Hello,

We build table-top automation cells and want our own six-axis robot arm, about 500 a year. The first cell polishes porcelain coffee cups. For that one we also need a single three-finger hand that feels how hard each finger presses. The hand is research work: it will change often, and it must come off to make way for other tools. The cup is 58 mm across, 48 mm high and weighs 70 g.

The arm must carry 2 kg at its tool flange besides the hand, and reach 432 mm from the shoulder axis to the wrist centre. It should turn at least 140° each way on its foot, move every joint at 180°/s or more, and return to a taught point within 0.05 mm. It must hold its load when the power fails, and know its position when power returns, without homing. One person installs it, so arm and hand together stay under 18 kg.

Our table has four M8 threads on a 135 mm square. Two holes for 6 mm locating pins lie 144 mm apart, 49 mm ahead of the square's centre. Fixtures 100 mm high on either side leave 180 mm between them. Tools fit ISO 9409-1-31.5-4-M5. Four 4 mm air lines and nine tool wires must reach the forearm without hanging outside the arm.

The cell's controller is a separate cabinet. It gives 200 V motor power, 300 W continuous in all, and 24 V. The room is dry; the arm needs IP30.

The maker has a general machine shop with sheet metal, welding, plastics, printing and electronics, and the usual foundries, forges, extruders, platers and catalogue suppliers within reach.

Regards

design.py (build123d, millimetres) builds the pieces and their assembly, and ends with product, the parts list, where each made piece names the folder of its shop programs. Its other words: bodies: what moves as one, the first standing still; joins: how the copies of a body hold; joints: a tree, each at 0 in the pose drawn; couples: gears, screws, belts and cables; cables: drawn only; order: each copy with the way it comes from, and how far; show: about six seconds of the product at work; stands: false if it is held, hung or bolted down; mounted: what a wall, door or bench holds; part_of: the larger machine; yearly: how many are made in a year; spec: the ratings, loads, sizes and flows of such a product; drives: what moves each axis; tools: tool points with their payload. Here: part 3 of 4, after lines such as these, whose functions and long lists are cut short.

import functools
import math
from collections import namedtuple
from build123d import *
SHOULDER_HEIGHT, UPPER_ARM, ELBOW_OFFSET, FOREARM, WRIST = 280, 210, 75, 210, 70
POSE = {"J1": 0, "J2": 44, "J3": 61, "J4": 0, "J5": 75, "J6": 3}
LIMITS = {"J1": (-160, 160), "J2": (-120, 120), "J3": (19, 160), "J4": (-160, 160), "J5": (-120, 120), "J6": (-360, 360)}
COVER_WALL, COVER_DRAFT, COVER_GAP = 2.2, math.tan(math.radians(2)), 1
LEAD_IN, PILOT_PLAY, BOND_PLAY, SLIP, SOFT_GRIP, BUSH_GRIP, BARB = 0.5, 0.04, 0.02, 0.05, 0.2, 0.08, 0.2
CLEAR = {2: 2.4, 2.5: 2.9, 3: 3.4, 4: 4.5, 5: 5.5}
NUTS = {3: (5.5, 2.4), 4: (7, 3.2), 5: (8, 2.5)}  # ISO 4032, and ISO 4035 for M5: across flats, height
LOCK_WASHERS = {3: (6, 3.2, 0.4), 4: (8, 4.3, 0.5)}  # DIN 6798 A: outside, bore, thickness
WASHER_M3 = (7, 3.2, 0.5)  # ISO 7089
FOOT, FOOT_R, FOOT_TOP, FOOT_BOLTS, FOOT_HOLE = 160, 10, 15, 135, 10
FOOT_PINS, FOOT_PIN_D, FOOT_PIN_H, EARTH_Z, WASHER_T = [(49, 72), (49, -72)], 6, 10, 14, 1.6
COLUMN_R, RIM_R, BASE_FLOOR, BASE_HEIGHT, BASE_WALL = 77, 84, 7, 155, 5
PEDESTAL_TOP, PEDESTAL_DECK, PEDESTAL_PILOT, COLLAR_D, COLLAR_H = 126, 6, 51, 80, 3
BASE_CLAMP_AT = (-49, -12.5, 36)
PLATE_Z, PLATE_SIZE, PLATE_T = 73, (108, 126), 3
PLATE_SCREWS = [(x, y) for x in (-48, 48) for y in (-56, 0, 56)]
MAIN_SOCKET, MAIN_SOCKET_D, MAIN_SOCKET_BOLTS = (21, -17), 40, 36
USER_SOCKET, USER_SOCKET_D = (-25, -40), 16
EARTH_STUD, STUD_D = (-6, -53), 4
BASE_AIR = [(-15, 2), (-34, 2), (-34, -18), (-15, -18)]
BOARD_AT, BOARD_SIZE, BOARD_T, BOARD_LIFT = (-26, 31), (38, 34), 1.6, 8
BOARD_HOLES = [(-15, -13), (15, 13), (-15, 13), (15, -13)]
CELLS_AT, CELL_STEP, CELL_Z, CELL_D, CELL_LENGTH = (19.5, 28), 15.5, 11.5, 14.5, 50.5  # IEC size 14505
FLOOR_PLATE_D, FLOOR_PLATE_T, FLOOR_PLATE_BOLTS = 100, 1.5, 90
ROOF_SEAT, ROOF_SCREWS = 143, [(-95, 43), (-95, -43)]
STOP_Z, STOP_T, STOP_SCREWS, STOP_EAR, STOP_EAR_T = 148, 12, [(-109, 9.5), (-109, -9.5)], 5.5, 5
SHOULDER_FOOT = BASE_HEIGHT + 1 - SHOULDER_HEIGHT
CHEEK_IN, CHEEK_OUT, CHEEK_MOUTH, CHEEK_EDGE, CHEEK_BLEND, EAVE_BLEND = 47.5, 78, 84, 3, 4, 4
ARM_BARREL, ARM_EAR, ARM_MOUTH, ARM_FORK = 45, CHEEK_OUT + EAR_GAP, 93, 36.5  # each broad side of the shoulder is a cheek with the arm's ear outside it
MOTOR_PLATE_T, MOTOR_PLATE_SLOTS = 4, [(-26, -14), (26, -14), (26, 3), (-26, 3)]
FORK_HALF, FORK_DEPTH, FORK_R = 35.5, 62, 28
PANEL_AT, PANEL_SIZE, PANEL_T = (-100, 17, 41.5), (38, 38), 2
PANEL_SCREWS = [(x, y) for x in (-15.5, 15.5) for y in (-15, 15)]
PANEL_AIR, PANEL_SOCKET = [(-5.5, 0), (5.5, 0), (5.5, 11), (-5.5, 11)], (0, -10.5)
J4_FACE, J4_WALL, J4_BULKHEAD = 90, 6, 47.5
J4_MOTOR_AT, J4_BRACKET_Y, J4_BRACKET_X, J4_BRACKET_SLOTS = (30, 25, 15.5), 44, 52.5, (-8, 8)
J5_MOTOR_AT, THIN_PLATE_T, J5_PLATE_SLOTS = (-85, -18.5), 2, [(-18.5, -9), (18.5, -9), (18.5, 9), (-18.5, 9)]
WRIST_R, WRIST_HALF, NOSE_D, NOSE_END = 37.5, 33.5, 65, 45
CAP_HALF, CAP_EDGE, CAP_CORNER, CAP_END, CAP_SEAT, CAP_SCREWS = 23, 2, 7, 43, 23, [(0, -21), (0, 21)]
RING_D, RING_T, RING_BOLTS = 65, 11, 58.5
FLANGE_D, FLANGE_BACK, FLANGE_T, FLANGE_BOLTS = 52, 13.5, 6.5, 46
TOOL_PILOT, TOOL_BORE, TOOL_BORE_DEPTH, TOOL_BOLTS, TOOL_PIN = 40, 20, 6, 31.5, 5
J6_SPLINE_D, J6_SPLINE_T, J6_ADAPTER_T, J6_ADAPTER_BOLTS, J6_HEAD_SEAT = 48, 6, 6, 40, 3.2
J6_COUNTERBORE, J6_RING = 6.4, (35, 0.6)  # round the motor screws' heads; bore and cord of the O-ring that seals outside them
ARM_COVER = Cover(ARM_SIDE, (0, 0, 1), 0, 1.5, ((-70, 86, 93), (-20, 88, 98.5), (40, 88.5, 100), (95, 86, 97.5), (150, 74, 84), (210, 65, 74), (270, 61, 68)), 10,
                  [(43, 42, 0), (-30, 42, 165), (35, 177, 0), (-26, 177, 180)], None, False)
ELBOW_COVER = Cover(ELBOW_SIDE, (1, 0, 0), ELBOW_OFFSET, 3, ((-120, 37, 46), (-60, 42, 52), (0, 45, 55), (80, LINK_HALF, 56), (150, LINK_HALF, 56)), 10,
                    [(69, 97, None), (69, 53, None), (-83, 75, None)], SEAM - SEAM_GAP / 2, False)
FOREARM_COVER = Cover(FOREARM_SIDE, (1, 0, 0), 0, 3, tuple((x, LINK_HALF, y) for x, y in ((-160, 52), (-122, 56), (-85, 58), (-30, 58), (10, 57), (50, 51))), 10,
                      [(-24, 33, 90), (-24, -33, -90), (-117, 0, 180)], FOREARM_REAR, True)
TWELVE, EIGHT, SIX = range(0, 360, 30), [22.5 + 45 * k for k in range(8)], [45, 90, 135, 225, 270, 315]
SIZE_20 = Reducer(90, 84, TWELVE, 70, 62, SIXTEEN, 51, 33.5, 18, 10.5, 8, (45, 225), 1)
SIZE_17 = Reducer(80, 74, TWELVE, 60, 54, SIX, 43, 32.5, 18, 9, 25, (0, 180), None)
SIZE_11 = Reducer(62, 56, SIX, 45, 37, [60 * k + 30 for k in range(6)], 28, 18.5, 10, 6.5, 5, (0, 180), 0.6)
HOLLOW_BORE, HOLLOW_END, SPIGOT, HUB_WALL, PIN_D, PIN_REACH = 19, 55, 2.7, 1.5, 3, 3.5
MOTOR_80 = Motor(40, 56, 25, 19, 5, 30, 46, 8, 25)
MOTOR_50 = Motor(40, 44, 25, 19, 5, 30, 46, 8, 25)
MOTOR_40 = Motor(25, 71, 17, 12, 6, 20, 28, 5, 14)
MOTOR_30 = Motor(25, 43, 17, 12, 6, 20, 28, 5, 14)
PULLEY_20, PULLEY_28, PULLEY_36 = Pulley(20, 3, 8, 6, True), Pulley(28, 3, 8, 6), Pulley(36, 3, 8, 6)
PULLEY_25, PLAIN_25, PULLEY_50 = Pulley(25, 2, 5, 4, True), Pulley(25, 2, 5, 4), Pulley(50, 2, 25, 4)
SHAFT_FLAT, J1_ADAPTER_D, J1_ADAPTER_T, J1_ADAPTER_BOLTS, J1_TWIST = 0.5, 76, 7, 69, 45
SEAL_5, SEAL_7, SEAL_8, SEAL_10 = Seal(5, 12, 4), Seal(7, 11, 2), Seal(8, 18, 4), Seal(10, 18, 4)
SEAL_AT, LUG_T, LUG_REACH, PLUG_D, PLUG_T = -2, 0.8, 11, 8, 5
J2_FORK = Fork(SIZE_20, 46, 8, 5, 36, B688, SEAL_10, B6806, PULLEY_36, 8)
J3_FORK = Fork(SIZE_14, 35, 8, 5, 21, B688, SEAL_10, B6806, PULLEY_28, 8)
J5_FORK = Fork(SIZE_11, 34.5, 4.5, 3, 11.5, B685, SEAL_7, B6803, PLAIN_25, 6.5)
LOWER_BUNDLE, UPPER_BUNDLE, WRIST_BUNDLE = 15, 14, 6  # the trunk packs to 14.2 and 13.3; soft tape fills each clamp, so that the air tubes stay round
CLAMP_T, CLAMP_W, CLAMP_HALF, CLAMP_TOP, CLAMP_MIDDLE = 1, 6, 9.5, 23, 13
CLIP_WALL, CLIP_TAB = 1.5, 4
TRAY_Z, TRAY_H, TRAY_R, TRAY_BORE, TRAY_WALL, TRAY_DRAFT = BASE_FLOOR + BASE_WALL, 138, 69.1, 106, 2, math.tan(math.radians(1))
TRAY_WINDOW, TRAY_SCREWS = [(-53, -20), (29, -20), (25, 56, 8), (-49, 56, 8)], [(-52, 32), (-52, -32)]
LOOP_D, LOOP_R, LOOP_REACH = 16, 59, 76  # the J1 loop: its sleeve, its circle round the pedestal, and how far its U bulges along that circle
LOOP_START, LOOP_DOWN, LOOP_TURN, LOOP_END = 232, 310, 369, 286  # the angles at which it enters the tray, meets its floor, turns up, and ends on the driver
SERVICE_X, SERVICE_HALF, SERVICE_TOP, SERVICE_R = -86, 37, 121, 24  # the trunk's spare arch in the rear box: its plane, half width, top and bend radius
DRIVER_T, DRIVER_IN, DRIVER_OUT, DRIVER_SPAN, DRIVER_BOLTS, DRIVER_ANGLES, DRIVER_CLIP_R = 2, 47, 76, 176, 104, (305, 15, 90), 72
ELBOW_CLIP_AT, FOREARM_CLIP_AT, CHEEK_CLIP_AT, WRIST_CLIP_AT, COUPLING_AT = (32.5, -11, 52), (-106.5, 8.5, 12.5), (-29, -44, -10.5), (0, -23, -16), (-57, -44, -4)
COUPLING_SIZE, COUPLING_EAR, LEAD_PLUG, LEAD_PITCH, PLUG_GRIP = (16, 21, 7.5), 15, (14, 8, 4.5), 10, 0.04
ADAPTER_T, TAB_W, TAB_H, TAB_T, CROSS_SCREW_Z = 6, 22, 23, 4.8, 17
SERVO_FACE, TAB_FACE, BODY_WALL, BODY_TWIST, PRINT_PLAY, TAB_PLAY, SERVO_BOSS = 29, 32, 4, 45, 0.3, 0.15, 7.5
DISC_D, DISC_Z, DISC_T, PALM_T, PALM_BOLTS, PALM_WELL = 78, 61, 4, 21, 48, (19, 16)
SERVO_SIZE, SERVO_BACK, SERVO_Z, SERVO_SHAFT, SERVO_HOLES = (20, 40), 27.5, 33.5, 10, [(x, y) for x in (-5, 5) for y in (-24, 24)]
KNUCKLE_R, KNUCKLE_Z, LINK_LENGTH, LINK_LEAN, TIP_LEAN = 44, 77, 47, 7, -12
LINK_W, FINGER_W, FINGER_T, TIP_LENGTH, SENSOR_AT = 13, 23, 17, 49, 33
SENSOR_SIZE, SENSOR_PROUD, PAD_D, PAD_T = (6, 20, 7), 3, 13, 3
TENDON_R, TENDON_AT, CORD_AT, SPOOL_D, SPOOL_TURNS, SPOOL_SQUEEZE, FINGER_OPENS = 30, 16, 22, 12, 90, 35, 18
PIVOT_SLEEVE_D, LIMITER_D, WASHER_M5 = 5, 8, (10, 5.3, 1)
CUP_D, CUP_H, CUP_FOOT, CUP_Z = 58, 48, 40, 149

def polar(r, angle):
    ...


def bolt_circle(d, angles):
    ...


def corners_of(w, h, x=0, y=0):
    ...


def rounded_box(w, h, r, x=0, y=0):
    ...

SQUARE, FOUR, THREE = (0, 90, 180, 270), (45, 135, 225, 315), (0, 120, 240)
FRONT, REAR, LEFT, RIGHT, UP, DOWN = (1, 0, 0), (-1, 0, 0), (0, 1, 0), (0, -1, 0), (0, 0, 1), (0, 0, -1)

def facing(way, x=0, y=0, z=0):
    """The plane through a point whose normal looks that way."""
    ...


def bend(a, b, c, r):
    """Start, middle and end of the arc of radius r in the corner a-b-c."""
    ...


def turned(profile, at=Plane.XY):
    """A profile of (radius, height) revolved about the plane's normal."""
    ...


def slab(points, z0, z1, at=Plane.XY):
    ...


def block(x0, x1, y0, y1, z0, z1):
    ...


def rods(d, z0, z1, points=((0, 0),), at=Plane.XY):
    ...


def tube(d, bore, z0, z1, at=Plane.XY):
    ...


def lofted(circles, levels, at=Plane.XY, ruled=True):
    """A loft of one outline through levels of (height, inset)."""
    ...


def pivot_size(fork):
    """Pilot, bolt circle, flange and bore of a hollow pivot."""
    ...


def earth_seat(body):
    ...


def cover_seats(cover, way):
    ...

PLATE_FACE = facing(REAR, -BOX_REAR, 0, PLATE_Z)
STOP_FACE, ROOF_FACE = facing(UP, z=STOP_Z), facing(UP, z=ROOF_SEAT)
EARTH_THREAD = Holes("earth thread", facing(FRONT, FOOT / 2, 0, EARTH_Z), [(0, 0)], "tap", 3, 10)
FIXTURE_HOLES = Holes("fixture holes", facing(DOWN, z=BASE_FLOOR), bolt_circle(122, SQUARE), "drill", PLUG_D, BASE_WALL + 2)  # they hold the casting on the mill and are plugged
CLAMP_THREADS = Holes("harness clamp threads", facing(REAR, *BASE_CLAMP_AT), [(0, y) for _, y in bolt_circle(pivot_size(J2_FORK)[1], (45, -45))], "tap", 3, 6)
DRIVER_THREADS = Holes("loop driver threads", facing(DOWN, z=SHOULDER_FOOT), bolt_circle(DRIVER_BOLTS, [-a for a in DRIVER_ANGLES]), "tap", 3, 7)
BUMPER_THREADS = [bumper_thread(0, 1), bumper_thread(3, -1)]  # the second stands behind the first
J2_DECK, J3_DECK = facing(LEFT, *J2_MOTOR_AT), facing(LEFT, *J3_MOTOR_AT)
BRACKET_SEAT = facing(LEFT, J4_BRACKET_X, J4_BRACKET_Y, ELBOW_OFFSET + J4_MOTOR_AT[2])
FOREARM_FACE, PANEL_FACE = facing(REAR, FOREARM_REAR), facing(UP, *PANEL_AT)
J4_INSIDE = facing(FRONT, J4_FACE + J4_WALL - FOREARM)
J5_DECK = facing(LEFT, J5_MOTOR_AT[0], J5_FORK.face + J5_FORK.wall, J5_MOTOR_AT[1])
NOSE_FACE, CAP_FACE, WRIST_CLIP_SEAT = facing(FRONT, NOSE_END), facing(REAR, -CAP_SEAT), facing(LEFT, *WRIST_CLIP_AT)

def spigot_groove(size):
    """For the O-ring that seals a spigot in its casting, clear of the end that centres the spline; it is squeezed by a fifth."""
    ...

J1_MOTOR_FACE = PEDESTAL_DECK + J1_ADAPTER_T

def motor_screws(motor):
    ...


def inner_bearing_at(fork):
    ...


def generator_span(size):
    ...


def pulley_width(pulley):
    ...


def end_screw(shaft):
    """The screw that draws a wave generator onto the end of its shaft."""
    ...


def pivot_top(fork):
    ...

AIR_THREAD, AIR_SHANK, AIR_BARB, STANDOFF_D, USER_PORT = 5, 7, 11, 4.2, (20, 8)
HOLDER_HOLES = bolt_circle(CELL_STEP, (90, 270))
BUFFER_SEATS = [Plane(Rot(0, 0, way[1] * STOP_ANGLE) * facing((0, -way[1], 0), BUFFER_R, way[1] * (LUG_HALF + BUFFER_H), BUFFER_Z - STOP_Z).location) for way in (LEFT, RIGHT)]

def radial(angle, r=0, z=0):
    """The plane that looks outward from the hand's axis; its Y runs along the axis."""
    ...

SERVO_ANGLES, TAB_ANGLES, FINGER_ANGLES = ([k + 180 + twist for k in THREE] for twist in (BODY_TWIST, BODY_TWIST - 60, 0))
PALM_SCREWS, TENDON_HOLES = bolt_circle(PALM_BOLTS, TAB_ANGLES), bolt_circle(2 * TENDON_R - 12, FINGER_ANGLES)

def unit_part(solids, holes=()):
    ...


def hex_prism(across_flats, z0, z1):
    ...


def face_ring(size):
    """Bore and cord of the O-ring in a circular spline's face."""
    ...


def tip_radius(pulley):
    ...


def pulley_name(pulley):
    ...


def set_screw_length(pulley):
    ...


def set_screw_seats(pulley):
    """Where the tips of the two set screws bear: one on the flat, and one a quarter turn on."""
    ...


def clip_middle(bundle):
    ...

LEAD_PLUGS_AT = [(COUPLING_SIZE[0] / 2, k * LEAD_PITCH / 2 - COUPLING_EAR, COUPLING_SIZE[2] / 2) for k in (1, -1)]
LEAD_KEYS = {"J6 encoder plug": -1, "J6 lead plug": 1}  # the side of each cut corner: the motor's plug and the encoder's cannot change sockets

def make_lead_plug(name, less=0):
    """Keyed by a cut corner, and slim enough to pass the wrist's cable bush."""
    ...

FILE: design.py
def make_wrist_coupling():
    """The double socket at which the wrist unplugs from the harness, drawn about the screw in its ear."""
    body = [slab(corners_of(*COUPLING_SIZE[:2], 0, -COUPLING_EAR), 0, COUPLING_SIZE[2]), block(-4, 4, -COUPLING_EAR, 4, 0, CLIP_WALL)]
    return unit_part(body, [Pos(*p) * make_lead_plug(name, PLUG_GRIP) for name, p in zip(LEAD_KEYS, LEAD_PLUGS_AT)] + rods(CLEAR[3], 0, CLIP_WALL))


def make_main_socket():
    """Drawn on the panel's outer face, z = 0, as are all sockets and fittings."""
    flange = lofted(rounded_box(44, 44, 4), [(0, 0), (3, 0)])
    shell = turned([(0, -14), (MAIN_SOCKET_D / 2, -14), (MAIN_SOCKET_D / 2, 20), (17.5, 20), (17.5, 8), (0, 8)])
    pins = rods(1.6, 8, 16, [(0, 0), *(p for ring in (1, 2, 3) for p in bolt_circle(9.4 * ring, range(0, 360, 60 // ring)))])  # 1 + 6 + 12 + 18
    return unit_part([flange, shell, *pins, block(-1, 1, 16, 18, 8, 19)], rods(CLEAR[3], 0, 3, corners_of(MAIN_SOCKET_BOLTS, MAIN_SOCKET_BOLTS)))


def make_user_socket():
    r = USER_SOCKET_D / 2
    return unit_part(turned([(0, -12), (r, -12), (r, 0), (r + 2.5, 0), (r + 2.5, 2), (r, 2), (r, 8), (r - 1.5, 8), (r - 1.5, 3), (0, 3)]))


def make_socket_nut():
    return unit_part(hex_prism(19, 0, 3), rods(USER_SOCKET_D, 0, 3))


def make_air_fitting():
    """A threaded port outside, and a barb for the 4 mm tube inside."""
    return unit_part([hex_prism(8, 0, 2.5), tube(AIR_THREAD, 0, -AIR_SHANK, 0), tube(3, 0, -AIR_BARB, -AIR_SHANK)], [tube(2, 0, -AIR_BARB, 3), tube(3, 0, -2, 3)])


def make_user_port():
    w, h = USER_PORT
    return unit_part([lofted(rounded_box(w, h, 1), [(-7, 0), (5, 0)]), lofted(rounded_box(w + 4, h + 2, 1), [(0, 0), (1, 0)]),
                      slab([(-w / 2, -5), (w / 2, -5), (w / 2 + 0.6, -PANEL_T), (-w / 2 - 0.6, -PANEL_T)], -2, 2, Plane.XZ)], 
                     [lofted(rounded_box(w - 2, h - 2, 0.5), [(1, 0), (5, 0)]), *(block(x - 0.5, x + 0.5, -h, h, -7, 0) for x in (1.3 - w / 2, w / 2 - 1.3))])


def make_hand_plug():
    w, h = USER_PORT
    return unit_part([lofted(rounded_box(w - 2, h - 2, 0.5), [(1, -0.02), (5, -0.02)]), slab([(-12, 5), (12, 5), (12, 16, 2), (-12, 16, 8)], -6.5, 6.5, Plane.XZ)])


def make_cell():
    return unit_part(turned([(0, -CELL_LENGTH / 2), (CELL_D / 2, -CELL_LENGTH / 2, 0.6), (CELL_D / 2, CELL_LENGTH / 2, 0.6), (0, CELL_LENGTH / 2)]))


def make_cell_holder():
    """Three clips on a strip; the cells lie along X."""
    cells = [(k * CELL_STEP, CELL_Z) for k in (-1, 0, 1)]
    return unit_part(block(-12, 12, -24, 24, 0, CELL_Z + 2.8), [*rods(CELL_D, -13, 13, cells, facing(FRONT)), block(-5, 5, -25, 25, 2, 20), *rods(CLEAR[3], 0, 2, HOLDER_HOLES)])


def make_servo_case():
    """Drawn on the face of its lugs, with Z toward its back."""
    w, h = SERVO_SIZE
    seams = [block(-w, w, -h, h, z, z + 0.4).cut(lofted(rounded_box(w, h, 1.5), [(z, 0.3), (z + 0.4, 0.3)])) for z in (4, SERVO_BACK - 7)]
    return unit_part([lofted(rounded_box(w, h, 1.5), [(-7, 0), (SERVO_BACK, 0)]), lofted(rounded_box(w - 2, 54, 2), [(0, 0), (2.5, 0)]), *rods(13, -9, -7, [(0, -SERVO_SHAFT)]), block(-2, 2, -h / 2 - 3, -h / 2, SERVO_BACK - 6, SERVO_BACK - 2)],
                     [*seams, *rods(4, 0, 2.5, SERVO_HOLES), *rods(6 + 2 * SLIP, -9, 0, [(0, -SERVO_SHAFT)]), *rods(10.2, -3.1, 0, [(0, -SERVO_SHAFT)]), *rods(3.6, SERVO_BACK - 1, SERVO_BACK, corners_of(w - 5, h - 5))])


def make_servo_screw_head():
    return unit_part(tube(3.6, 0, 0, 1), [block(-1.1, 1.1, -0.25, 0.25, 0.4, 1), block(-0.25, 0.25, -1.1, 1.1, 0.4, 1)])


def make_servo_output():
    return unit_part([tube(6, 0, -13, -3), tube(10, 0, -3, -0.1)], [tube(3, 0, -13, -7)])


def make_spool():
    r = SPOOL_D / 2
    return unit_part(turned([(3, -9.5), (r + 2, -9.5), (r + 2, -10.5), (r, -10.5), (r, -14), (r + 2, -14), (r + 2, -15), (1.7, -15), (1.7, -13), (3, -13)]))


def make_load_sensor():
    """Drawn on its back, with the plunger along Z."""
    depth, w, length = SENSOR_SIZE
    return unit_part([block(-w / 2, w / 2, -length / 2, length / 2, 0, depth), tube(5, 0, depth, depth + 1), tube(PAD_D - 1, 0, depth + 1, depth + SENSOR_PROUD - 1)])


def make_grip_pad():
    return unit_part(turned([(0, -PAD_T), (PAD_D / 2 - 1, -PAD_T), (PAD_D / 2, 0), (0, 0)]))


def make_cup():
    """Drawn from its rim, with Z toward its foot."""
    r, foot = CUP_D / 2, CUP_FOOT / 2
    with BuildPart() as cup:
        with Locations(Plane.XZ * Pos(r + 2, 20)):
            Torus(11, 3)
        add(turned([(0, 0), (r - 1, 0), (r - 6, 36), (0, 36)]), mode=Mode.SUBTRACT)
        add(turned([(r - 2.6, 0, 1), (r, 0, 1), (r - 4, 28, 80), (foot + 1.5, CUP_H - 2, 2), (foot - 1.5, CUP_H - 2), (foot - 2, CUP_H, 0.8), (foot - 4.5, CUP_H, 0.8), (foot - 5.5, CUP_H - 3), (0, CUP_H - 3),
                    (0, CUP_H - 6), (foot - 0.5, CUP_H - 6, 5), (r - 6.6, 28, 70)]))
    return cup.part


# ================================================================ Where every copy stands, on which body, and in which order it goes in
BASE = Rot(0, 0, -90)
SHOULDER = BASE * Pos(0, 0, SHOULDER_HEIGHT) * Rot(0, 0, POSE["J1"])
ARM = SHOULDER * Rot(0, POSE["J2"], 0)
ELBOW = ARM * Pos(0, 0, UPPER_ARM) * Rot(0, POSE["J3"] - 90, 0)

FORE = ELBOW * Pos(FOREARM, 0, ELBOW_OFFSET) * Rot(POSE["J4"], 0, 0)
BEND = FORE * Rot(0, POSE["J5"], 0)
HAND = BEND * Pos(WRIST, 0, 0) * Rot(0, 90, 0) * Rot(0, 0, POSE["J6"])
FRAMES = {"base": BASE, "shoulder": SHOULDER, "upper arm": ARM, "elbow": ELBOW, "forearm": FORE, "wrist": BEND, "hand": HAND}
FLIP = Rot(180, 0, 0)
SCREW_NAMES = {"ISO4762": "Cap screw M", "ISO7380": "Button screw M", "ISO4026": "Set screw M", "TAPPING": "Tapping screw "}
places, bodies, screws_used, joins, joints, couples, motors, earth_lugs = {}, {"base": []}, {}, [], [], [], {}, {}


def on(body, plane):
    return FRAMES[body] * plane.location


def up(z):
    return Pos(0, 0, z)


def way_of(at, way=UP):
    return [round(v, 6) for v in (at * Pos(*way)).position - at.position]


def place(piece, body, *spots):
    first = len(places.setdefault(piece, [])) + 1
    names = [f"{piece}-{first + k}" for k in range(len(spots))]
    places[piece] += spots
    bodies.setdefault(body, []).extend(names)
    return names


def put(names, at, travel, way=UP):
    return {"put": names, "from": way_of(at, way), "travel": travel}


def group(name, steps, at, travel, way=UP):
    return [{"group": name, "steps": steps}, put([f"@{name}"], at, travel, way)]


def screw_in(standard, d, length, body, at, points=((0, 0),), travel=None):
    # Cap screws are of class 10.9; screws that bear on metal go in with thread locker, which is not listed as a join
    piece = f"{SCREW_NAMES[standard]}{d:g}x{length:g}"
    screws_used[piece] = (standard, d, length)
    return put(place(piece, body, *(at * Pos(*p) for p in points)), at, travel or length + 4)


def fasten(first, second, kind="press"):
    joins.extend([a, second[0], kind] for a in first)
    return first


def hinge(name, parent, child, at, **more):
    joints.append({"name": name, "type": "hinge", "on": parent, "moves": child, "at": list(at.position), "axis": way_of(at), **more})


def main_axis(name, parent, child, at):
    hinge(name, parent, child, at, range=[v - POSE[name] for v in LIMITS[name]])


def motor_unit(axis, watts, body, at):
    """Stator, rotor, brake and encoder; the rotor turns on a hinge of its own."""
    names = [place(f"Motor {watts} W {part}", f"{axis} rotor" if part == "rotor" else body, at)[0] for part in ("stator", "rotor", "brake", "encoder")]
    hinge(f"{axis} motor", body, f"{axis} rotor", at)
    motors[axis] = (names, body, at, {80: MOTOR_80, 50: MOTOR_50, 40: MOTOR_40, 30: MOTOR_30}[watts])
    return names


def reducer_unit(kind, at, spline_body, flex_body, input_body):
    parts = (("circular spline", spline_body), ("bearing inner ring", spline_body), ("bearing outer ring", flex_body), ("flexspline", flex_body), ("wave generator", input_body))
    return [place(f"{kind} {part}", body, at)[0] for part, body in parts]


def reducer_screws(size, body, at):
    return screw_in("ISO4762", 3, {18: 25, 14: 20, 10: 16}[size.flange], body, at * up(size.flange - size.length), bolt_circle(size.bolts, size.angles), 90)


def generator_on_shaft(size, reducer, body):
    """The wave generator is screwed to its shaft, and goes in and out of the reducer with it."""
    at = places[reducer[-1].rpartition("-")[0]][-1]
    return [put(reducer[-1:], at, 15, DOWN), screw_in("ISO4762", end_screw(size.shaft), 6, body, at * up(generator_span(size)[0]) * FLIP)]


def pulley_on(pulley, body, at):
    wheel, length = place(pulley_name(pulley), body, at), set_screw_length(pulley)
    return wheel[0], [put(wheel, at, 25), *(screw_in("ISO4026", 3, length, body, at * seat.location * up(length), travel=round(tip_radius(pulley) - pulley.bore / 2) + 5) for seat in set_screw_seats(pulley))]


def belt_stage(axis, body, at, wheels):
    belt = place(f"{axis} belt", body, at)
    couples.append({"follows": f"{axis} motor", "drive": f"{axis} input", "between": wheels, "belt": belt[0]})
    return {"put": belt, "in_place": "wound"}  # looped round the motor's pulley, slid onto the flangeless one, and tensioned in the motor's slots


def bearing_unit(number, at, inner_body, outer_body):
    return place(f"Bearing {number} inner ring", inner_body, at), place(f"Bearing {number} outer ring", outer_body, at)


def spigot_ring(size, body, at):
    (_, z0, z1), = spigot_groove(size)
    return put(place(f"O-ring {size.teeth_d - 2}", body, at * up((z0 + z1) / 2)), at, 10, DOWN)


def spline_ring(size, body, at):
    bore, cord = face_ring(size)
    return put(place(f"O-ring {bore}", body, at * up(-0.4 * cord)), at, 10)


def spline_pins(size, length, body, at, travel, way=UP):
    """The pilot centres the spline. The diamond dowels only clock it: their lands lie along the bolt circle, so each gives 0.08 toward the axis or away from it."""
    pins = place(f"Dowel {PIN_D}x{length}", body, *(at * Rot(0, 0, a) * Pos(size.spline_bolts / 2, 0, -PIN_REACH) for a in size.pins))
    return put(fasten(pins, links[body]), at, travel, way)


def spline_screws(size, body, seat, travel):
    """Where their heads would bear on a casting, the screws have hard washers: 1.6 N m gives 3.3 kN, and 112 MPa under each."""
    points = bolt_circle(size.spline_bolts, size.spline_angles)
    return [put(place("Washer M3", body, *(seat * Pos(*p) for p in points)), seat, travel),  # each is captive on its screw
            screw_in("ISO4762", 3, 12, body, seat * up(WASHER_M3[2]), points, travel)]


def earth_point(body, *turns):
    """A lug for the wire that comes and one for any that goes on, under a lock washer."""
    at = on(body, earth_seat(body))
    earth_lugs[body], top = [at * up(k * LUG_T) * Rot(0, 0, turn) for k, turn in enumerate(turns)], at * up(len(turns) * LUG_T)
    return [*(put(place("Earth lug M3", body, lug), at, 60) for lug in earth_lugs[body]), put(place("Lock washer M3", body, top), at, 60),
            screw_in("ISO4762", 3, 6, body, top * up(LOCK_WASHERS[3][2]), travel=60)]


def harness_clamp(bundle, body, at, travel):
    return [put(place(f"Clamp cushion {bundle}", body, at), at, travel), put(place("Harness clamp", body, at), at, travel)]


def harness_clip(bundle, body, seat, turn, way=RIGHT, aside=0):
    """aside: how far it moves sideways at the end, to get under a ledge."""
    at = on(body, facing(way, *seat)) * Rot(0, 0, turn)
    clip = place(f"Harness clip {bundle}", body, at)
    step = {"put": clip, "path": [way_of(at, (-aside, 0, 0)), way_of(at, (0, 0, 60))]} if aside else put(clip, at, 60)
    return [step, screw_in("ISO4762", 3, 6, body, at * up(CLAMP_T), travel=60)]


def forked_joint(axis, fork, fork_body, barrel_body, z, bundle=None):
    """Steps that fill the inner link, steps that close the joint from both cheeks, the input pulley and the reducer.

    Each bearing is pressed in by its outer ring, and each cable bush into its pivot on the bench. The pivot slides in greased, and two screws in its jacking threads draw it out again.
    Pivot and dowels hold the link in line before the wave generator enters; the dowels stand 4 proud of the cheek, for a puller.
    """
    size, barrel, drive = fork.reducer, links[barrel_body], f"{axis} input shaft"
    left, right = on(fork_body, facing(LEFT, 0, fork.face, z)), on(fork_body, facing(RIGHT, 0, -fork.face, z))
    inside, (family, support, small) = on(barrel_body, facing(LEFT, y=fork.face)), ("Arm", 6806, 688) if bundle else ("Wrist", 6803, 685)
    reducer = reducer_unit(axis, left, fork_body, barrel_body, drive)
    for part in ("bearing outer ring", "flexspline"):
        places[f"{axis} {part}"][-1] = inside
    inner, outer = bearing_unit(support, right * up(-1 - fork.support.width), fork_body, barrel_body)
    fill = [put(reducer[:-1], left, 90), reducer_screws(size, barrel_body, inside), spline_ring(size, fork_body, left), put(inner + fasten(outer, barrel), right, 60)]
    stub = place(f"{family} pivot", fork_body, right)
    flange, holes = right * up(pivot_top(fork)), bolt_circle(pivot_size(fork)[1], FOUR)
    sprung = [{"put": stub}, put(fasten(place(f"{family} cable bush", fork_body, right), stub, "snap"), right, 30),
              put(place(f"Wave washer {fork.support.bore}", fork_body, right * up(-1)), right, 15, DOWN)]
    close = [*group(f"{axis} pivot", sprung, right, 70), screw_in("ISO4762", 3, 10, fork_body, flange, holes[:2], 50) if bundle else screw_in("ISO7380", 3, 8, fork_body, flange, holes, 50),
             spline_pins(size, 16 if bundle else 12, fork_body, left, 60)]
    if bundle:
        close += [*harness_clamp(bundle, fork_body, flange * Pos(0, holes[2][1]), 50), screw_in("ISO4762", 3, 12, fork_body, flange * up(CLAMP_T), holes[2:], 50)]
    housing, shaft = place(f"{axis} input housing", fork_body, left), place(f"{axis} input shaft", drive, left)
    cartridge = [{"put": housing}, spigot_ring(size, fork_body, left)]
    for level, way in ((inner_bearing_at(fork), DOWN), (fork.reach - fork.bearing.width, UP)):
        inner, outer = bearing_unit(small, left * up(level), drive, fork_body)
        cartridge.append(put(fasten(inner, shaft, "glue") + fasten(outer, housing), left, 20, way))
    seal = place(f"Lip seal {fork.seal.shaft}", fork_body, left * up(SEAL_AT + fork.seal.width) * FLIP)
    wheel, fitting = pulley_on(fork.pulley, drive, left * up(fork.reach))
    cartridge += [put(shaft, left, 70, DOWN), *fitting, put(fasten(seal, housing), left, 20, DOWN), *generator_on_shaft(size, reducer, drive)]
    close += [*group(f"{axis} input", cartridge, left, 80),
              screw_in("ISO4762", 3, 20 if bundle else 12, fork_body, left * up(fork.wall + fork.flange), bolt_circle(size.spline_bolts, size.spline_angles), 60)]
    return fill, close, wheel, reducer


def geared(axis, follower, ratio, reducer):
    couples.append({"follows": f"{axis} {follower}", "drive": axis, "ratio": ratio, "between": [reducer[4], reducer[3] if abs(ratio) % 10 == 0 else reducer[0]], "unit": True})


def arm_motor(axis, watts, deck, wheel, axis_z):
    at = on("upper arm", deck)
    motor, plate = motor_unit(axis, watts, "upper arm", at), place("Arm motor plate", "upper arm", at)
    level = MOTOR_80.shaft_length - pulley_width(PULLEY_20)
    pinion, fitting = pulley_on(PULLEY_20, f"{axis} rotor", at * up(level))
    steps = [{"put": plate}, put(motor, at, 40, DOWN), screw_in("ISO4762", 4, 10, "upper arm", at * up(-MOTOR_80.flange) * FLIP, bolt_circle(MOTOR_80.bolts, (-45, 135)), 110), *fitting]
    return [*group(f"{axis} motor", steps, at, 150), screw_in("ISO4762", 3, 10, "upper arm", at * up(MOTOR_PLATE_T), MOTOR_PLATE_SLOTS, 50),
            belt_stage(axis, "upper arm", on("upper arm", facing(LEFT, 0, deck.origin.Y + level, axis_z)), [pinion, wheel])]


def small_motor(axis, watts, body, at, carrier, level):
    motor, plate = motor_unit(axis, watts, body, at), place(carrier, body, at)
    pinion, fitting = pulley_on(PULLEY_25, f"{axis} rotor", at * up(level))
    return pinion, [{"put": plate}, put(motor, at, 25, DOWN), screw_in("ISO4762", 3, 6, body, at * up(THIN_PLATE_T), motor_screws(MOTOR_30), 35), *fitting]


def air_unions(body, outside, points, wall):
    return [put(place("Air fitting", body, *(outside * Pos(*p) for p in points)), outside, 20), put(place("Thin nut M5", body, *(outside * Pos(*p, -wall) * FLIP for p in points)), outside, 15, DOWN)]


def close_covers(name, cover, body):
    steps = []
    for side, way in (("Left", LEFT), ("Right", RIGHT)):
        heads = [screw_in("ISO7380", 3, 8, body, on(body, at) * up(COVER_WALL))["put"][0] for at in cover_seats(cover, way)]
        steps += [put(place(f"{side} {name} cover", body, FRAMES[body]), FRAMES[body], 50, way), put(heads, FRAMES[body], 25, way)]
    return steps


links = {body: place(piece, body, FRAMES[body]) for body, piece in zip(FRAMES, ("Base", "Shoulder", "Upper arm", "Elbow", "Forearm", "Wrist", "Tool flange"))}
for (axis, way), parent, child in zip({"J1": UP, "J2": LEFT, "J3": LEFT, "J4": FRONT, "J5": LEFT, "J6": UP}.items(), FRAMES, list(FRAMES)[1:]):
    main_axis(axis, parent, child, on(child, facing(way)))


DRIVER = SHOULDER * up(SHOULDER_FOOT - DRIVER_T)
DRIVER_CLIP = DRIVER * Rot(0, 0, LOOP_END) * Pos(DRIVER_CLIP_R, 0) * Rot(0, 180, 0)


def build_j1():
    """The pedestal's collar centres the spline. The motor drives the wave generator directly; it goes in and comes out from below while the arm stays bolted on."""
    face = on("base", facing(DOWN, z=PEDESTAL_TOP)) * Rot(0, 0, J1_TWIST)
    at = face * up(J1_MOTOR_FACE) * Rot(180, 0, -90)
    adapter, motor, reducer = place("J1 motor adapter", "base", face), motor_unit("J1", 80, "base", at), reducer_unit("J1", face, "base", "shoulder", "J1 rotor")
    places["J1 wave generator"][-1] *= Rot(0, 0, 90)
    geared("J1", "motor", -120, reducer)
    drive = [{"put": adapter}, put(fasten(place("Lip seal 8", "base", face * up(PEDESTAL_DECK + SEAL_8.width) * FLIP), adapter), face, 15), spigot_ring(SIZE_20, "base", face), put(motor, face, 40),
             screw_in("ISO4762", 4, 10, "base", face * up(J1_MOTOR_FACE + MOTOR_80.flange), motor_screws(MOTOR_80), 110), *generator_on_shaft(SIZE_20, reducer, "J1 rotor")]
    under, seats = on("shoulder", DRIVER_THREADS.at), [on("shoulder", cut.at) for cut in BUMPER_THREADS]
    driver = [{"put": place("Loop driver", "shoulder", DRIVER)}, put(place(f"Harness clip {LOOP_D}", "shoulder", DRIVER_CLIP), under, 20), screw_in("ISO7380", 3, 5, "shoulder", DRIVER_CLIP * up(CLAMP_T))]
    turret = [{"put": links["shoulder"]}, put(reducer[:-1], face, 40), reducer_screws(SIZE_20, "shoulder", face), spline_ring(SIZE_20, "base", face), *(put(place("Bumper", "shoulder", at), at, 20) for at in seats),
              *group("loop driver", driver, under, 40), screw_in("ISO7380", 3, 8, "shoulder", under * up(DRIVER_T), DRIVER_THREADS.points, 40)]
    floor, stop, tray = on("base", facing(DOWN, z=BASE_FLOOR)), on("base", STOP_FACE), BASE * up(TRAY_Z)
    clamp, plugs = on("base", CLAMP_THREADS.at), place("Blanking plug", "base", *(floor * Pos(*p) for p in FIXTURE_HOLES.points))
    anvil = [{"put": place("Stop block", "base", stop)}, *(put(place("Stop pad", "base", stop * at.location), stop * at.location, 10) for at in BUFFER_SEATS)]
    return [{"put": links["base"]}, put(fasten(plugs, links["base"]), floor, 15), spline_pins(SIZE_20, 8, "base", face, 40, DOWN),
            put(place("Loop tray", "base", tray), tray, 150), screw_in("ISO7380", 3, 8, "base", tray * up(TRAY_WALL), TRAY_SCREWS, 150),
            *harness_clamp(LOWER_BUNDLE, "base", clamp * Rot(0, 0, 90), 100), screw_in("ISO4762", 3, 6, "base", clamp * up(CLAMP_T), CLAMP_THREADS.points, 110),
            *group("J1 stop", anvil, stop, 20), screw_in("ISO7380", 5, 16, "base", stop * up(STOP_EAR_T), STOP_SCREWS), screw_in("ISO7380", 5, 8, "base", on("base", ROOF_FACE), ROOF_SCREWS),
            *group("shoulder", turret, BASE, 60), *spline_screws(SIZE_20, "base", face * up(PEDESTAL_DECK), 140),
            *group("J1 motor", drive, face, 140), screw_in("ISO4762", 3, 12, "base", face * up(J1_MOTOR_FACE), bolt_circle(J1_ADAPTER_BOLTS, SQUARE), 140),
            put(place("Floor plate", "base", floor), floor, 20), screw_in("ISO7380", 3, 8, "base", floor * up(FLOOR_PLATE_T), bolt_circle(FLOOR_PLATE_BOLTS, FOUR))]


def build_j2():
    fill, close, wheel, reducer = forked_joint("J2", J2_FORK, "shoulder", "upper arm", 0, LOWER_BUNDLE)
    hinge("J2 input", "upper arm", "J2 input shaft", on("upper arm", facing(LEFT, y=J2_FORK.face)))
    geared("J2", "input", -101, reducer)
    felts = place("Felt ring", "upper arm", *(on("upper arm", facing(RIGHT, y=y)) for y in (ARM_EAR, -CHEEK_OUT)))
    arm = [{"put": links["upper arm"]}, *fill, put(fasten(felts, links["upper arm"], "glue"), ARM, 120, DOWN)]
    return [*group("upper arm", arm, ARM, 130), *close, *earth_point("shoulder", 30, 75), *arm_motor("J2", 80, J2_DECK, wheel, 0)]


def build_j3_j4():
    """The J4 reducer has a hollow input shaft, with a sleeve for the harness."""
    fill, close, wheel, reducer = forked_joint("J3", J3_FORK, "upper arm", "elbow", UPPER_ARM, UPPER_BUNDLE)
    hinge("J3 input", "upper arm", "J3 input shaft", on("elbow", facing(LEFT, y=J3_FORK.face)))
    geared("J3", "input", -100, reducer)
    face, (x, y, z) = on("elbow", facing(FRONT, J4_FACE, 0, ELBOW_OFFSET)), J4_MOTOR_AT
    hollow = reducer_unit("J4", face, "forearm", "elbow", "J4 input shaft")
    hinge("J4 input", "elbow", "J4 input shaft", face)
    geared("J4", "input", 51, hollow)
    at = face * up(pulley_width(PULLEY_50) + 2 - HOLLOW_END) * FLIP
    big, fitting = pulley_on(PULLEY_50, "J4 input shaft", at)
    pinion, drive = small_motor("J4", 40, "elbow", on("elbow", facing(FRONT, x, y, ELBOW_OFFSET + z)), "J4 motor bracket", 6)
    steps = [{"put": links["elbow"]}, *fill, *group("J4 reducer", [{"put": hollow}, *fitting], face, 70), reducer_screws(SIZE_17, "elbow", face), *group("J4 motor", drive, ELBOW, 60, LEFT),
             screw_in("ISO4762", 3, 8, "elbow", on("elbow", BRACKET_SEAT) * up(THIN_PLATE_T), [(0, v) for v in J4_BRACKET_SLOTS]), belt_stage("J4", "elbow", at * up(-1), [pinion, big]),
             *harness_clip(UPPER_BUNDLE, "elbow", ELBOW_CLIP_AT, 180), *earth_point("elbow", -108, -72)]
    return [*group("elbow", steps, ARM, 110), *close, *earth_point("upper arm", 40, 0), *arm_motor("J3", 50, J3_DECK, wheel, UPPER_ARM)]


def build_forearm():
    face, panel = on("forearm", facing(FRONT, J4_FACE - FOREARM)), on("forearm", PANEL_FACE)
    plate, top = place("User panel", "forearm", panel), panel * up(PANEL_T)
    port = fasten(place("User port", "forearm", top * Pos(*PANEL_SOCKET)), plate, "snap")
    driver_holes = bolt_circle(SIZE_17.spline_bolts, SIZE_17.spline_angles)
    plugs = place("Blanking plug", "forearm", *(on("forearm", facing(FRONT, 2 * (abs(y) > 1) - FORK_DEPTH, y, z)) for y, z in driver_holes))
    fitted = [{"put": plate}, *air_unions("forearm", top, PANEL_AIR, PANEL_T), put(port, top, 15)]
    fork = [{"put": links["forearm"]}, spline_pins(SIZE_17, 8, "forearm", face, 20, DOWN), put(fasten(place("J4 cable sleeve", "forearm", face), links["forearm"]), face, 20, DOWN)]
    return [*group("forearm", fork, face, 80), *spline_screws(SIZE_17, "forearm", on("forearm", J4_INSIDE), 170),
            *harness_clip(UPPER_BUNDLE, "forearm", FOREARM_CLIP_AT, -90),
            put(fasten(plugs, links["forearm"]), face, 120), *group("user panel", fitted, panel, 25), screw_in("ISO7380", 2.5, 6, "forearm", top, PANEL_SCREWS),
            put(fasten(place("Hand plug", "forearm", top * Pos(*PANEL_SOCKET)), port), top, 15)]


COUPLING = on("forearm", facing(RIGHT, *COUPLING_AT))


def build_j5_j6():
    """The wrist's leads are coiled and clipped in it before the J5 reducer closes it, and hang out of the bearing.

    Pivot and bush slide over their two plugs and the earth lug; under the right cover the plugs go into the coupling, and the lug onto the forearm's earth screw.
    """
    fill, close, wheel, reducer = forked_joint("J5", J5_FORK, "forearm", "wrist", 0)
    hinge("J5 input", "forearm", "J5 input shaft", on("forearm", facing(LEFT, y=J5_FORK.face)))
    geared("J5", "input", -100, reducer)
    face, nose = on("wrist", facing(REAR, NOSE_END - J6_SPLINE_T)), on("wrist", NOSE_FACE)
    output = HAND * up(NOSE_END - J6_SPLINE_T - WRIST) * FLIP
    parts = (("circular spline", "wrist", face), ("bearing inner ring", "hand", output), ("bearing outer ring", "wrist", face), ("flexspline", "hand", output), ("wave generator", "J6 rotor", face * Rot(0, 0, -90)))
    cup = [place(f"J6 {part}", body, at)[0] for part, body, at in parts]
    adapter, motor = place("J6 motor adapter", "wrist", face), motor_unit("J6", 30, "wrist", face * up(J6_ADAPTER_T) * Rot(180, 0, 90))
    geared("J6", "motor", -100, cup)
    drive = [{"put": adapter}, put(fasten(place("Lip seal 5", "wrist", face * up(SEAL_5.width - 0.5) * FLIP), adapter), face, 10),
             put(motor, face, 25), screw_in("ISO4762", 3, 8, "wrist", face * up(J6_HEAD_SEAT) * FLIP, bolt_circle(MOTOR_30.bolts, (-45, 135))), *generator_on_shaft(SIZE_11, cup, "J6 rotor"),
             put(place("O-ring 35", "wrist", face * up(-0.4 * J6_RING[1])), nose, 15), put(cup[:-1], nose, 20), screw_in("ISO4762", 2.5, 8, "wrist", face * up(3), bolt_circle(J6_ADAPTER_BOLTS, SQUARE), 90)]
    dowel = place("Dowel 5x12", "hand", HAND * Pos(-TOOL_BOLTS / 2, 0, -7))
    flange = [{"put": links["hand"]}, put(fasten(dowel, links["hand"]), HAND, 15)]  # pressed on the bench, so that no force goes through the J6 bearing
    wrist = [{"put": links["wrist"]}, *earth_point("wrist", 180), *harness_clip(WRIST_BUNDLE, "wrist", WRIST_CLIP_AT, 90, LEFT, 8),
             *group("J6 drive", drive, nose, 100), screw_in("ISO4762", 2.5, 16, "wrist", nose * up(RING_T), bolt_circle(RING_BOLTS, EIGHT)), *fill,
             *group("tool flange", flange, HAND, 15), screw_in("ISO4762", 2.5, 12, "hand", HAND * up(FLANGE_T - FLANGE_BACK), bolt_circle(FLANGE_BOLTS, TWELVE), 25),
             put(place("Wrist cap", "wrist", BEND), BEND, 50, REAR), screw_in("ISO7380", 2.5, 8, "wrist", on("wrist", CAP_FACE) * up(COVER_WALL), CAP_SCREWS, 30)]
    deck = on("forearm", J5_DECK)
    level = MOTOR_30.shaft_length - pulley_width(PULLEY_25)
    pinion, motor = small_motor("J5", 30, "forearm", deck, "J5 motor plate", level)
    coupling = place("Wrist coupling", "forearm", COUPLING)
    plugs = [place(name, "forearm", COUPLING * Pos(*p))[0] for name, p in zip(LEAD_KEYS, LEAD_PLUGS_AT)]
    close += [put(coupling, COUPLING, 20), screw_in("ISO4762", 3, 6, "forearm", COUPLING * up(CLIP_WALL)),
              put(fasten(plugs, coupling), COUPLING, 8, FRONT),
              *harness_clip(WRIST_BUNDLE, "forearm", CHEEK_CLIP_AT, -90), *earth_point("forearm", -90, -25)]
    return [*group("wrist", wrist, FORE, 100, FRONT), *close, *group("J5 motor", motor, deck, 100), screw_in("ISO7380", 3, 8, "forearm", deck * up(THIN_PLATE_T), J5_PLATE_SLOTS, 25),
            belt_stage("J5", "forearm", on("forearm", facing(LEFT, y=J5_DECK.origin.Y + level)), [pinion, wheel])]


OUTSIDE = on("base", PLATE_FACE) * up(PLATE_T)
BOARD = on("base", PLATE_FACE) * Pos(*BOARD_AT, PLATE_T - BOARD_LIFT) * Rot(0, 180, 0)
EARTH = on("base", PLATE_FACE) * Pos(*EARTH_STUD) * Rot(0, 180, 180)
STUD_LUGS = [EARTH, EARTH * up(LUG_T + LOCK_WASHERS[4][2] + NUTS[4][1]) * Rot(0, 0, 30)]  # the incoming earth lies lowest, under a nut of its own
HOLDER = on("base", PLATE_FACE) * Pos(*CELLS_AT) * Rot(0, 180, 0)


def build_connector_plate():
    """The sockets, and behind them the encoders' backup cells and their board."""
    at = on("base", PLATE_FACE)
    plate, holder = place("Connector plate", "base", at), place("Cell holder", "base", HOLDER)
    steps = [{"put": plate}, put(fasten(place("Standoff", "base", *(BOARD * Pos(*p, -BOARD_LIFT) for p in BOARD_HOLES)), plate), at, 15),  # self-clinching
             put(place("Main socket", "base", OUTSIDE * Pos(*MAIN_SOCKET)), at, 25), screw_in("ISO4762", 3, 6, "base", OUTSIDE * up(3), corners_of(MAIN_SOCKET_BOLTS, MAIN_SOCKET_BOLTS, *MAIN_SOCKET), 30),
             put(place("User socket", "base", OUTSIDE * Pos(*USER_SOCKET)), at, 20), put(place("Socket nut", "base", at * Pos(*USER_SOCKET, -3)), at, 20, DOWN),
             *air_unions("base", OUTSIDE, BASE_AIR, PLATE_T), put(fasten(place("Earth stud", "base", EARTH * up(-PLATE_T)), plate), EARTH, 20, DOWN),
             *(put(place(piece, "base", lug * up(z)), EARTH, 15) for lug in STUD_LUGS for piece, z in (("Earth lug M4", 0), ("Lock washer M4", LUG_T), ("Nut M4", LUG_T + LOCK_WASHERS[4][2]))),
             put(place("Backup board", "base", BOARD), BOARD, 20), screw_in("ISO7380", 3, 6, "base", BOARD * up(BOARD_T), BOARD_HOLES),
             put(holder, HOLDER, 20), screw_in("ISO7380", 3, 5, "base", HOLDER * up(2), HOLDER_HOLES, 20),
             put(fasten(place("Backup cell", "base", *(HOLDER * Pos(0, k * CELL_STEP, CELL_Z) * Rot(0, 90, 0) for k in (-1, 0, 1))), holder, "snap"), HOLDER, 20)]
    return [*group("connector plate", steps, at, 40), screw_in("ISO7380", 3, 8, "base", OUTSIDE, PLATE_SCREWS)]


KNUCKLES = [HAND * Rot(0, 0, a) * Pos(KNUCKLE_R, 0, KNUCKLE_Z) * Rot(0, LINK_LEAN, 0) for a in FINGER_ANGLES]
TIPS = [at * up(LINK_LENGTH) * Rot(0, TIP_LEAN - LINK_LEAN, 0) for at in KNUCKLES]
SERVOS = [on("hand", radial(a, SERVO_FACE, SERVO_Z)) for a in SERVO_ANGLES]


def build_finger(k):
    """The servo winds a tendon that closes both joints; the elastic cord on the finger's back opens them."""
    name, knuckle, tip, servo = f"finger {k + 1}", KNUCKLES[k], TIPS[k], SERVOS[k]
    shaft, side = servo * Pos(0, -SERVO_SHAFT), facing(LEFT, y=FINGER_W / 2).location
    case, output, spool = place("Finger servo case", "hand", servo), place("Finger servo output", f"{name} spool", shaft), place("Spool", f"{name} spool", shaft)
    case += place("Finger servo case screw", "hand", *(servo * Pos(*p, SERVO_BACK - 1) for p in corners_of(*(v - 5 for v in SERVO_SIZE))))
    link, end = place("Finger link", f"{name} link", knuckle), place("Finger tip", f"{name} tip", tip)
    back = tip * facing(REAR, SENSOR_SIZE[0] - FINGER_T / 2 - 1, 0, SENSOR_AT).location
    sensor, pad = place("Load sensor", f"{name} tip", back), place("Grip pad", f"{name} tip", back * up(SENSOR_SIZE[0] + SENSOR_PROUD - 1) * FLIP)
    hinge(name, "hand", f"{name} spool", shaft * FLIP, range=[-SPOOL_SQUEEZE, SPOOL_TURNS])
    ratio = FINGER_OPENS / SPOOL_TURNS
    for joint, parent, child, at, shut in (("knuckle", "hand", "link", knuckle, -SPOOL_SQUEEZE * ratio), ("middle", f"{name} link", "tip", tip, 0)):
        hinge(f"{name} {joint}", parent, f"{name} {child}", at * facing(LEFT).location, range=[shut, FINGER_OPENS])
        couples.append({"follows": f"{name} {joint}", "drive": name, "ratio": ratio, "cable": True})  # the joints move together, and the knuckle goes on until the pad presses
    winch = [{"put": case + output}, put(fasten(spool, output), shaft, 10, DOWN), screw_in("ISO7380", 3, 6, f"{name} spool", shaft * up(-15) * FLIP)]
    fitted = [{"put": end}, put(fasten(sensor, end, "glue"), back, 12), put(fasten(pad, sensor, "glue"), back, 8),
              screw_in("TAPPING", 2.2, 6.5, f"{name} tip", tip * facing(FRONT, FINGER_T / 2 + 1.5, 0, CORD_AT + 3).location),
              screw_in("TAPPING", 2.9, 13, f"{name} tip", tip * facing(REAR, -FINGER_T / 2 - 0.8, 0, TENDON_AT - 1).location)]
    lug = facing(LEFT, y=-LINK_W / 2 - PRINT_PLAY).location
    sleeved = [{"put": link}, *(put(place("Pivot sleeve", body, at * lug), at, 20, RIGHT) for body, at in (("hand", knuckle), (f"{name} tip", tip)))]
    return ([*group(f"{name} servo", winch, servo, 30), screw_in("TAPPING", 2.9, 9.5, "hand", servo * up(2.5), SERVO_HOLES, 45)],
            [*group(f"{name} link", sleeved, knuckle, 30, FRONT), put(place("Pivot screw", "hand", knuckle * side), knuckle, 40, LEFT),
             *group(f"{name} tip", fitted, tip, 25), put(place("Pivot screw", f"{name} tip", tip * side), tip, 40, LEFT)])


def build_hand():
    fingers, tabs = [build_finger(k) for k in range(3)], [on("hand", radial(a, TAB_FACE - BODY_WALL, CROSS_SCREW_Z)) for a in TAB_ANGLES]
    body = place("Hand body", "hand", HAND)
    # Each nut lies flush in the wall, clear of the palm screws' way, and goes in through the opposite servo's opening
    cage = [{"put": body}, *(put(fasten(place("Nut M3", "hand", at), body, "glue"), at, 90, DOWN) for at in tabs), put(place("Palm", "hand", HAND), HAND, 15),
            screw_in("TAPPING", 2.9, 13, "hand", HAND * up(DISC_Z) * FLIP, [(x, -y) for x, y in PALM_SCREWS], 75), *(step for _, finger in fingers for step in finger),
            *(step for servo, _ in fingers for step in servo)]
    steps = [put(place("Centring bush", "hand", HAND), HAND, 15), put(place("Hand adapter", "hand", HAND), HAND, 15),
             *(put(place(piece, "hand", *(HAND * Pos(*p, z) for p in bolt_circle(TOOL_BOLTS, FOUR))), HAND, 30) for piece, z in (("Compression limiter", 0), ("Washer M5", ADAPTER_T))),
             screw_in("ISO4762", 5, 12, "hand", HAND * up(ADAPTER_T + WASHER_M5[2]), bolt_circle(TOOL_BOLTS, FOUR), 35), *group("hand", cage, HAND, 30)]
    steps += [screw_in("ISO7380", 3, 10, "hand", at * up(BODY_WALL + TAB_PLAY + TAB_T)) for at in tabs]
    return steps + [put(place("Cup", "hand", HAND * up(CUP_Z) * Rot(0, 0, -10)), HAND, 40)]


def bolt_down():
    seats = [BASE * Pos(*p, FOOT_TOP) for p in corners_of(FOOT_BOLTS, FOOT_BOLTS)]
    earth = on("base", EARTH_THREAD.at)  # its seat is masked against paint
    return [put(place("Lock washer M3", "base", earth), earth, 10), screw_in("ISO7380", 3, 6, "base", earth * up(LOCK_WASHERS[3][2])),
            put(place("Locating pin", "base", BASE * Pos(*FOOT_PINS[0])) + place("Diamond locating pin", "base", BASE * Pos(*FOOT_PINS[1]) * Rot(0, 0, 90)), BASE, 15, DOWN),
            put(place("Washer M8", "base", *seats), BASE, 15), put(place("Anchor bolt", "base", *(at * up(WASHER_T) for at in seats)), BASE, 40)]

order = [*build_j1(), *build_connector_plate(), *bolt_down(), *build_j2(), *build_j3_j4(), *build_forearm(), *build_j5_j6(), *close_covers("arm", ARM_COVER, "upper arm"),
         *close_covers("elbow", ELBOW_COVER, "elbow"), *close_covers("forearm", FOREARM_COVER, "forearm"), *build_hand()]


# ================================================================ Harness
# Supplies; the arm's come from the controller's cabinet, whose two-channel stop circuit cuts the amplifiers and the brake outputs:
#   motor power   200 V, three phases and earth from each axis's amplifier; 1 A (3 A peak) J1 to J3, 0.6 A (1.8 A peak) J4, 0.4 A (1.2 A peak) J5 and J6;
#                 main socket -> that axis's motor lead, for J6 through the wrist coupling
#   brakes        24 V, 0.25 A each, one output an axis; a pair in the same motor lead
#   encoders      5 V, 0.6 A, and the RS-485 pair; main socket -> backup board -> J1 encoder, and the bus through J2 to J6
#   backup        3.6 V, under 1 mA, from three cells through the board's diodes; a pair in the encoder bus
#   hand          6 V, 7.5 A with all three servos stalled, 2.5 A at their rated torque, from the hand's own supply, limited to 8 A, which stands outside with its microcontroller and a 12 V, 7 Ah backup battery;
#                 user socket -> nine-core lead -> user port -> hand plug -> sleeve -> splices -> each servo and load sensor; its pair is 0.75 mm2 on the 8 A contacts,
#                 0.1 ohm there and back, which leaves 5.3 V at stall; three pulse outputs, three analogue inputs and the sensors' own return are 0.08 mm2
#   earth         main socket -> stud on the connector plate -> a 1.5 mm2 wire across each joint, lug to lug from one link's earth screw to the next, through no plug; 0.04 ohm to the wrist
#   air           four 4 mm lines, 0.49 MPa; connector plate -> user panel
# The main socket uses 36 of its 37 contacts: 18 phases, 12 for the brakes, 4 for the encoders, earth and screen.
# The harness is drawn through the joints with its contacts crimped on, and these then click into their plug housings.
def spot(body, *point, at=None):
    return body, ((at or FRAMES[body]) * Pos(*point)).position


def widest_bend(a, b, c):
    return min((a - b).length, (c - b).length) * math.tan(math.radians((a - b).get_angle(c - b)) / 2)


def stations(corners, radii):
    """(body, point, direction) along straights and bends through the corners: three for each bend."""
    points = [p for _, p in corners]
    run = [(*corners[0], (points[1] - points[0]).normalized())]
    for (body, b), a, c, r in zip(corners[1:], points, points[2:], radii):
        u, v = (b - a).normalized(), (c - b).normalized()
        run += [(body, p, way) for p, way in zip(bend(a, b, c, min(r, 0.98 * widest_bend(a, b, c))), (u, (u + v).normalized(), v))]
    return run + [(*corners[-1], (points[-1] - points[-2]).normalized())]


def route(body, *points):
    return [spot(body, *p) for p in points]


def bent_run(rows):
    """Stations along rows of (body, x, y, z, bend radius)."""
    return stations([spot(*row[:4]) for row in rows], [row[4] for row in rows[1:]])


def round_pedestal(body, course, shares):
    """Stations at those shares of a course, which gives (radius, angle, height) for 0 to 1."""
    def point(t):
        r, angle, z = course(t)
        return spot("base", *polar(r, angle), z)[1]
    return [(body, point(t), (point(t + 1e-4) - point(t - 1e-4)).normalized()) for t in shares]


LOOP_LOW, LOOP_HIGH = TRAY_Z + TRAY_WALL + LOOP_D / 2, SHOULDER_HEIGHT + SHOULDER_FOOT - DRIVER_T - clip_middle(LOOP_D)[1]
LOOP_END_R = DRIVER_CLIP_R - clip_middle(LOOP_D)[0]


def j1_loop():
    """Down onto the tray's floor, up in a U that rolls along its wall at half the joint's speed, and back under the driver. No bend is under three diameters of the sleeve."""
    def ease(low, high, t):
        return low + (high - low) * (1 - math.cos(math.pi * t)) / 2
    bulge = math.degrees(LOOP_REACH / LOOP_R)
    return (round_pedestal("base", lambda t: (LOOP_R, LOOP_START + (LOOP_DOWN - LOOP_START) * t, ease(BASE_CLAMP_AT[2], LOOP_LOW, t)), (0, 0.25, 0.5, 0.75))
            + round_pedestal("base", lambda t: (LOOP_R, LOOP_DOWN + (LOOP_TURN - LOOP_DOWN) * t, LOOP_LOW), (0, 1 / 3, 2 / 3))
            + round_pedestal("base", lambda t: (LOOP_R, LOOP_TURN + bulge * math.sin(math.pi * t), ease(LOOP_LOW, LOOP_HIGH, t)), [k / 10 for k in range(11)])
            + round_pedestal("shoulder", lambda t: (ease(LOOP_R, LOOP_END_R, t), LOOP_TURN + (LOOP_END - LOOP_TURN) * t, LOOP_HIGH), (0.25, 0.5, 0.75, 1)))


# The trunk goes from the base's clamp into the J1 loop, climbs the right cheek, and crosses J2 and J3 on their axes.
# From the elbow's clip it makes a slack turn round the elbow's rear, over which J4's twist spreads, and runs along J4 to the forearm's clip.
ELBOW_GRIP = (ELBOW_CLIP_AT[0] - clip_middle(UPPER_BUNDLE)[0], ELBOW_CLIP_AT[1] - clip_middle(UPPER_BUNDLE)[1])
TRUNK_START = [("base", x, y, BASE_CLAMP_AT[2], r) for x, y, r in ((-62, -9, 0), (-62, -26.4, 24), (*polar(LOOP_R, LOOP_START), 0))]
# Before that clamp it lies in a spare arch, as do the two J1 leads, so that the connector plate comes off and lies flat behind the box, for wiring and for a change of cells.
SERVICE_LOOP = [TRUNK_START[0], *(("base", *p, SERVICE_R) for p in ((TRUNK_START[0][1], 4, BASE_CLAMP_AT[2]), (SERVICE_X, SERVICE_HALF, BASE_CLAMP_AT[2]), (SERVICE_X, SERVICE_HALF, SERVICE_TOP), (SERVICE_X, 0, SERVICE_TOP)))]
TRUNK = [*(("shoulder", *tuple(Vector(LOOP_END_R, -ahead).rotate(Axis.Z, LOOP_END))[:2], LOOP_HIGH - SHOULDER_HEIGHT, 24) for ahead in (0, 32)), ("shoulder", 0, -62.5, -56, 40), ("shoulder", 0, -77, 0, 18),
         ("upper arm", 0, -14, 0, 20), ("upper arm", 36, -16, 60, 30), ("upper arm", 35, -40, 108, 40), ("upper arm", 33, -59, 140, 30), ("upper arm", 0, -60.5, 172, 24), ("upper arm", 0, -60.5, UPPER_ARM, 18),
         ("elbow", 0, 0, 0, 18), ("elbow", *ELBOW_GRIP, 30, 24), ("elbow", *ELBOW_GRIP, 103, 26), ("elbow", -87, -28, 97, 28), ("elbow", -87, 30, 54, 28), ("elbow", -28, 30, 54, 30),
         ("elbow", 18, 0, ELBOW_OFFSET, 36), ("forearm", -103, 0, 0, 0)]
# The wrist's three leads lie in one loose turn under the forearm's right cover and another inside the wrist, between a clip on each link.
CHEEK_GRIP = (CHEEK_CLIP_AT[1] - clip_middle(WRIST_BUNDLE)[1], CHEEK_CLIP_AT[2] - clip_middle(WRIST_BUNDLE)[0])
WRIST_GRIP = (WRIST_CLIP_AT[1] + clip_middle(WRIST_BUNDLE)[1], WRIST_CLIP_AT[2] - clip_middle(WRIST_BUNDLE)[0])
J5_COIL = [*(("forearm", x, CHEEK_GRIP[0], z, r) for x, z, r in ((CHEEK_CLIP_AT[0] - 2, CHEEK_GRIP[1], 0), (-20, CHEEK_GRIP[1], 22), (-7, -28, 22), (29, -28, 27), (29, 27, 27), (-26, 27, 13), (-26, 0, 13), (0, 0, 11))),
           *(("wrist", x, WRIST_GRIP[0], z, r) for x, z, r in ((0, 0, 11), (-22.5, 0, 11), (-22.5, 24, 12.5), (25.5, 24, 24), (25.5, WRIST_GRIP[1], 24), (-2, WRIST_GRIP[1], 0)))]
# Where each line lies in the trunk, before and after the J2 and J3 leads leave it
LOWER_LANES = {"user": (-1, 5), "air 0": (2.2, 0.1), "air 1": (2.9, 4.2), "air 2": (-1.1, -2.2), "air 3": (-4.3, 2.7), "J6": (0, -5.6), "J5": (5.3, 1.6), "J4": (5.4, -1.4),
               "encoder": (-1.1, 1.3), "earth": (-3.7, -4.5), "J3": (3.1, -4), "J2": (-4.9, -1.2)}
UPPER_LANES = {"user": (-1.4, 4.4), "air 0": (1.8, -0.1), "air 1": (2.6, 3.9), "air 2": (2.3, -4), "air 3": (-4.6, -0.9), "J6": (-1.1, -5), "J5": (5, 1.3), "J4": (4.9, -1.7),
               "encoder": (-1.2, -2), "earth": (-3.6, -4), "encoder onward": (-1.6, 0.9), "earth onward": (-4.3, 2.8)}
WRIST_LANES = {"J6": (-1.5, -0.5), "encoder": (1.5, -0.5), "earth": (0, 1.8)}
LAST_LOWER_BEND = 6
cables = []


def beside(run, places_across):
    """A line that keeps its place in a bundle along the run."""
    side, line = Vector(UP), []
    for (_, _, before), (body, point, way), (a, b) in zip(run[:1] + run, run, places_across):
        side -= (before + way) * (side.dot(way) / (1 + before.dot(way)))
        line.append((body, point + side * a + way.cross(side) * b, way))
    return line


def service_lane(name):
    """One line of the spare arch, down to the base's clamp; it is laid out backward from its place there."""
    run, (a, b) = bent_run(SERVICE_LOOP), LOWER_LANES[name]
    return [(body, point, -way) for body, point, way in beside(run, [(a, -b)] * len(run))[:0:-1]]


def lane(name, first=0, last=len(TRUNK)):
    """One line of the trunk, from the top of the spare arch or the end of one bend to the end of another."""
    below, above = bent_run(TRUNK_START)[:-1] + j1_loop()[:-1], bent_run(TRUNK)[:3 * last + 1]
    line = beside(below + above, [(LOWER_LANES if k <= 3 * LAST_LOWER_BEND and name in LOWER_LANES else UPPER_LANES)[name] for k in range(-len(below), len(above))])
    return line[len(below) + 3 * first:] if first else service_lane(name) + line


def wrist_lane(name):
    run = bent_run(J5_COIL)
    return beside(run, [WRIST_LANES[name]] * len(run))
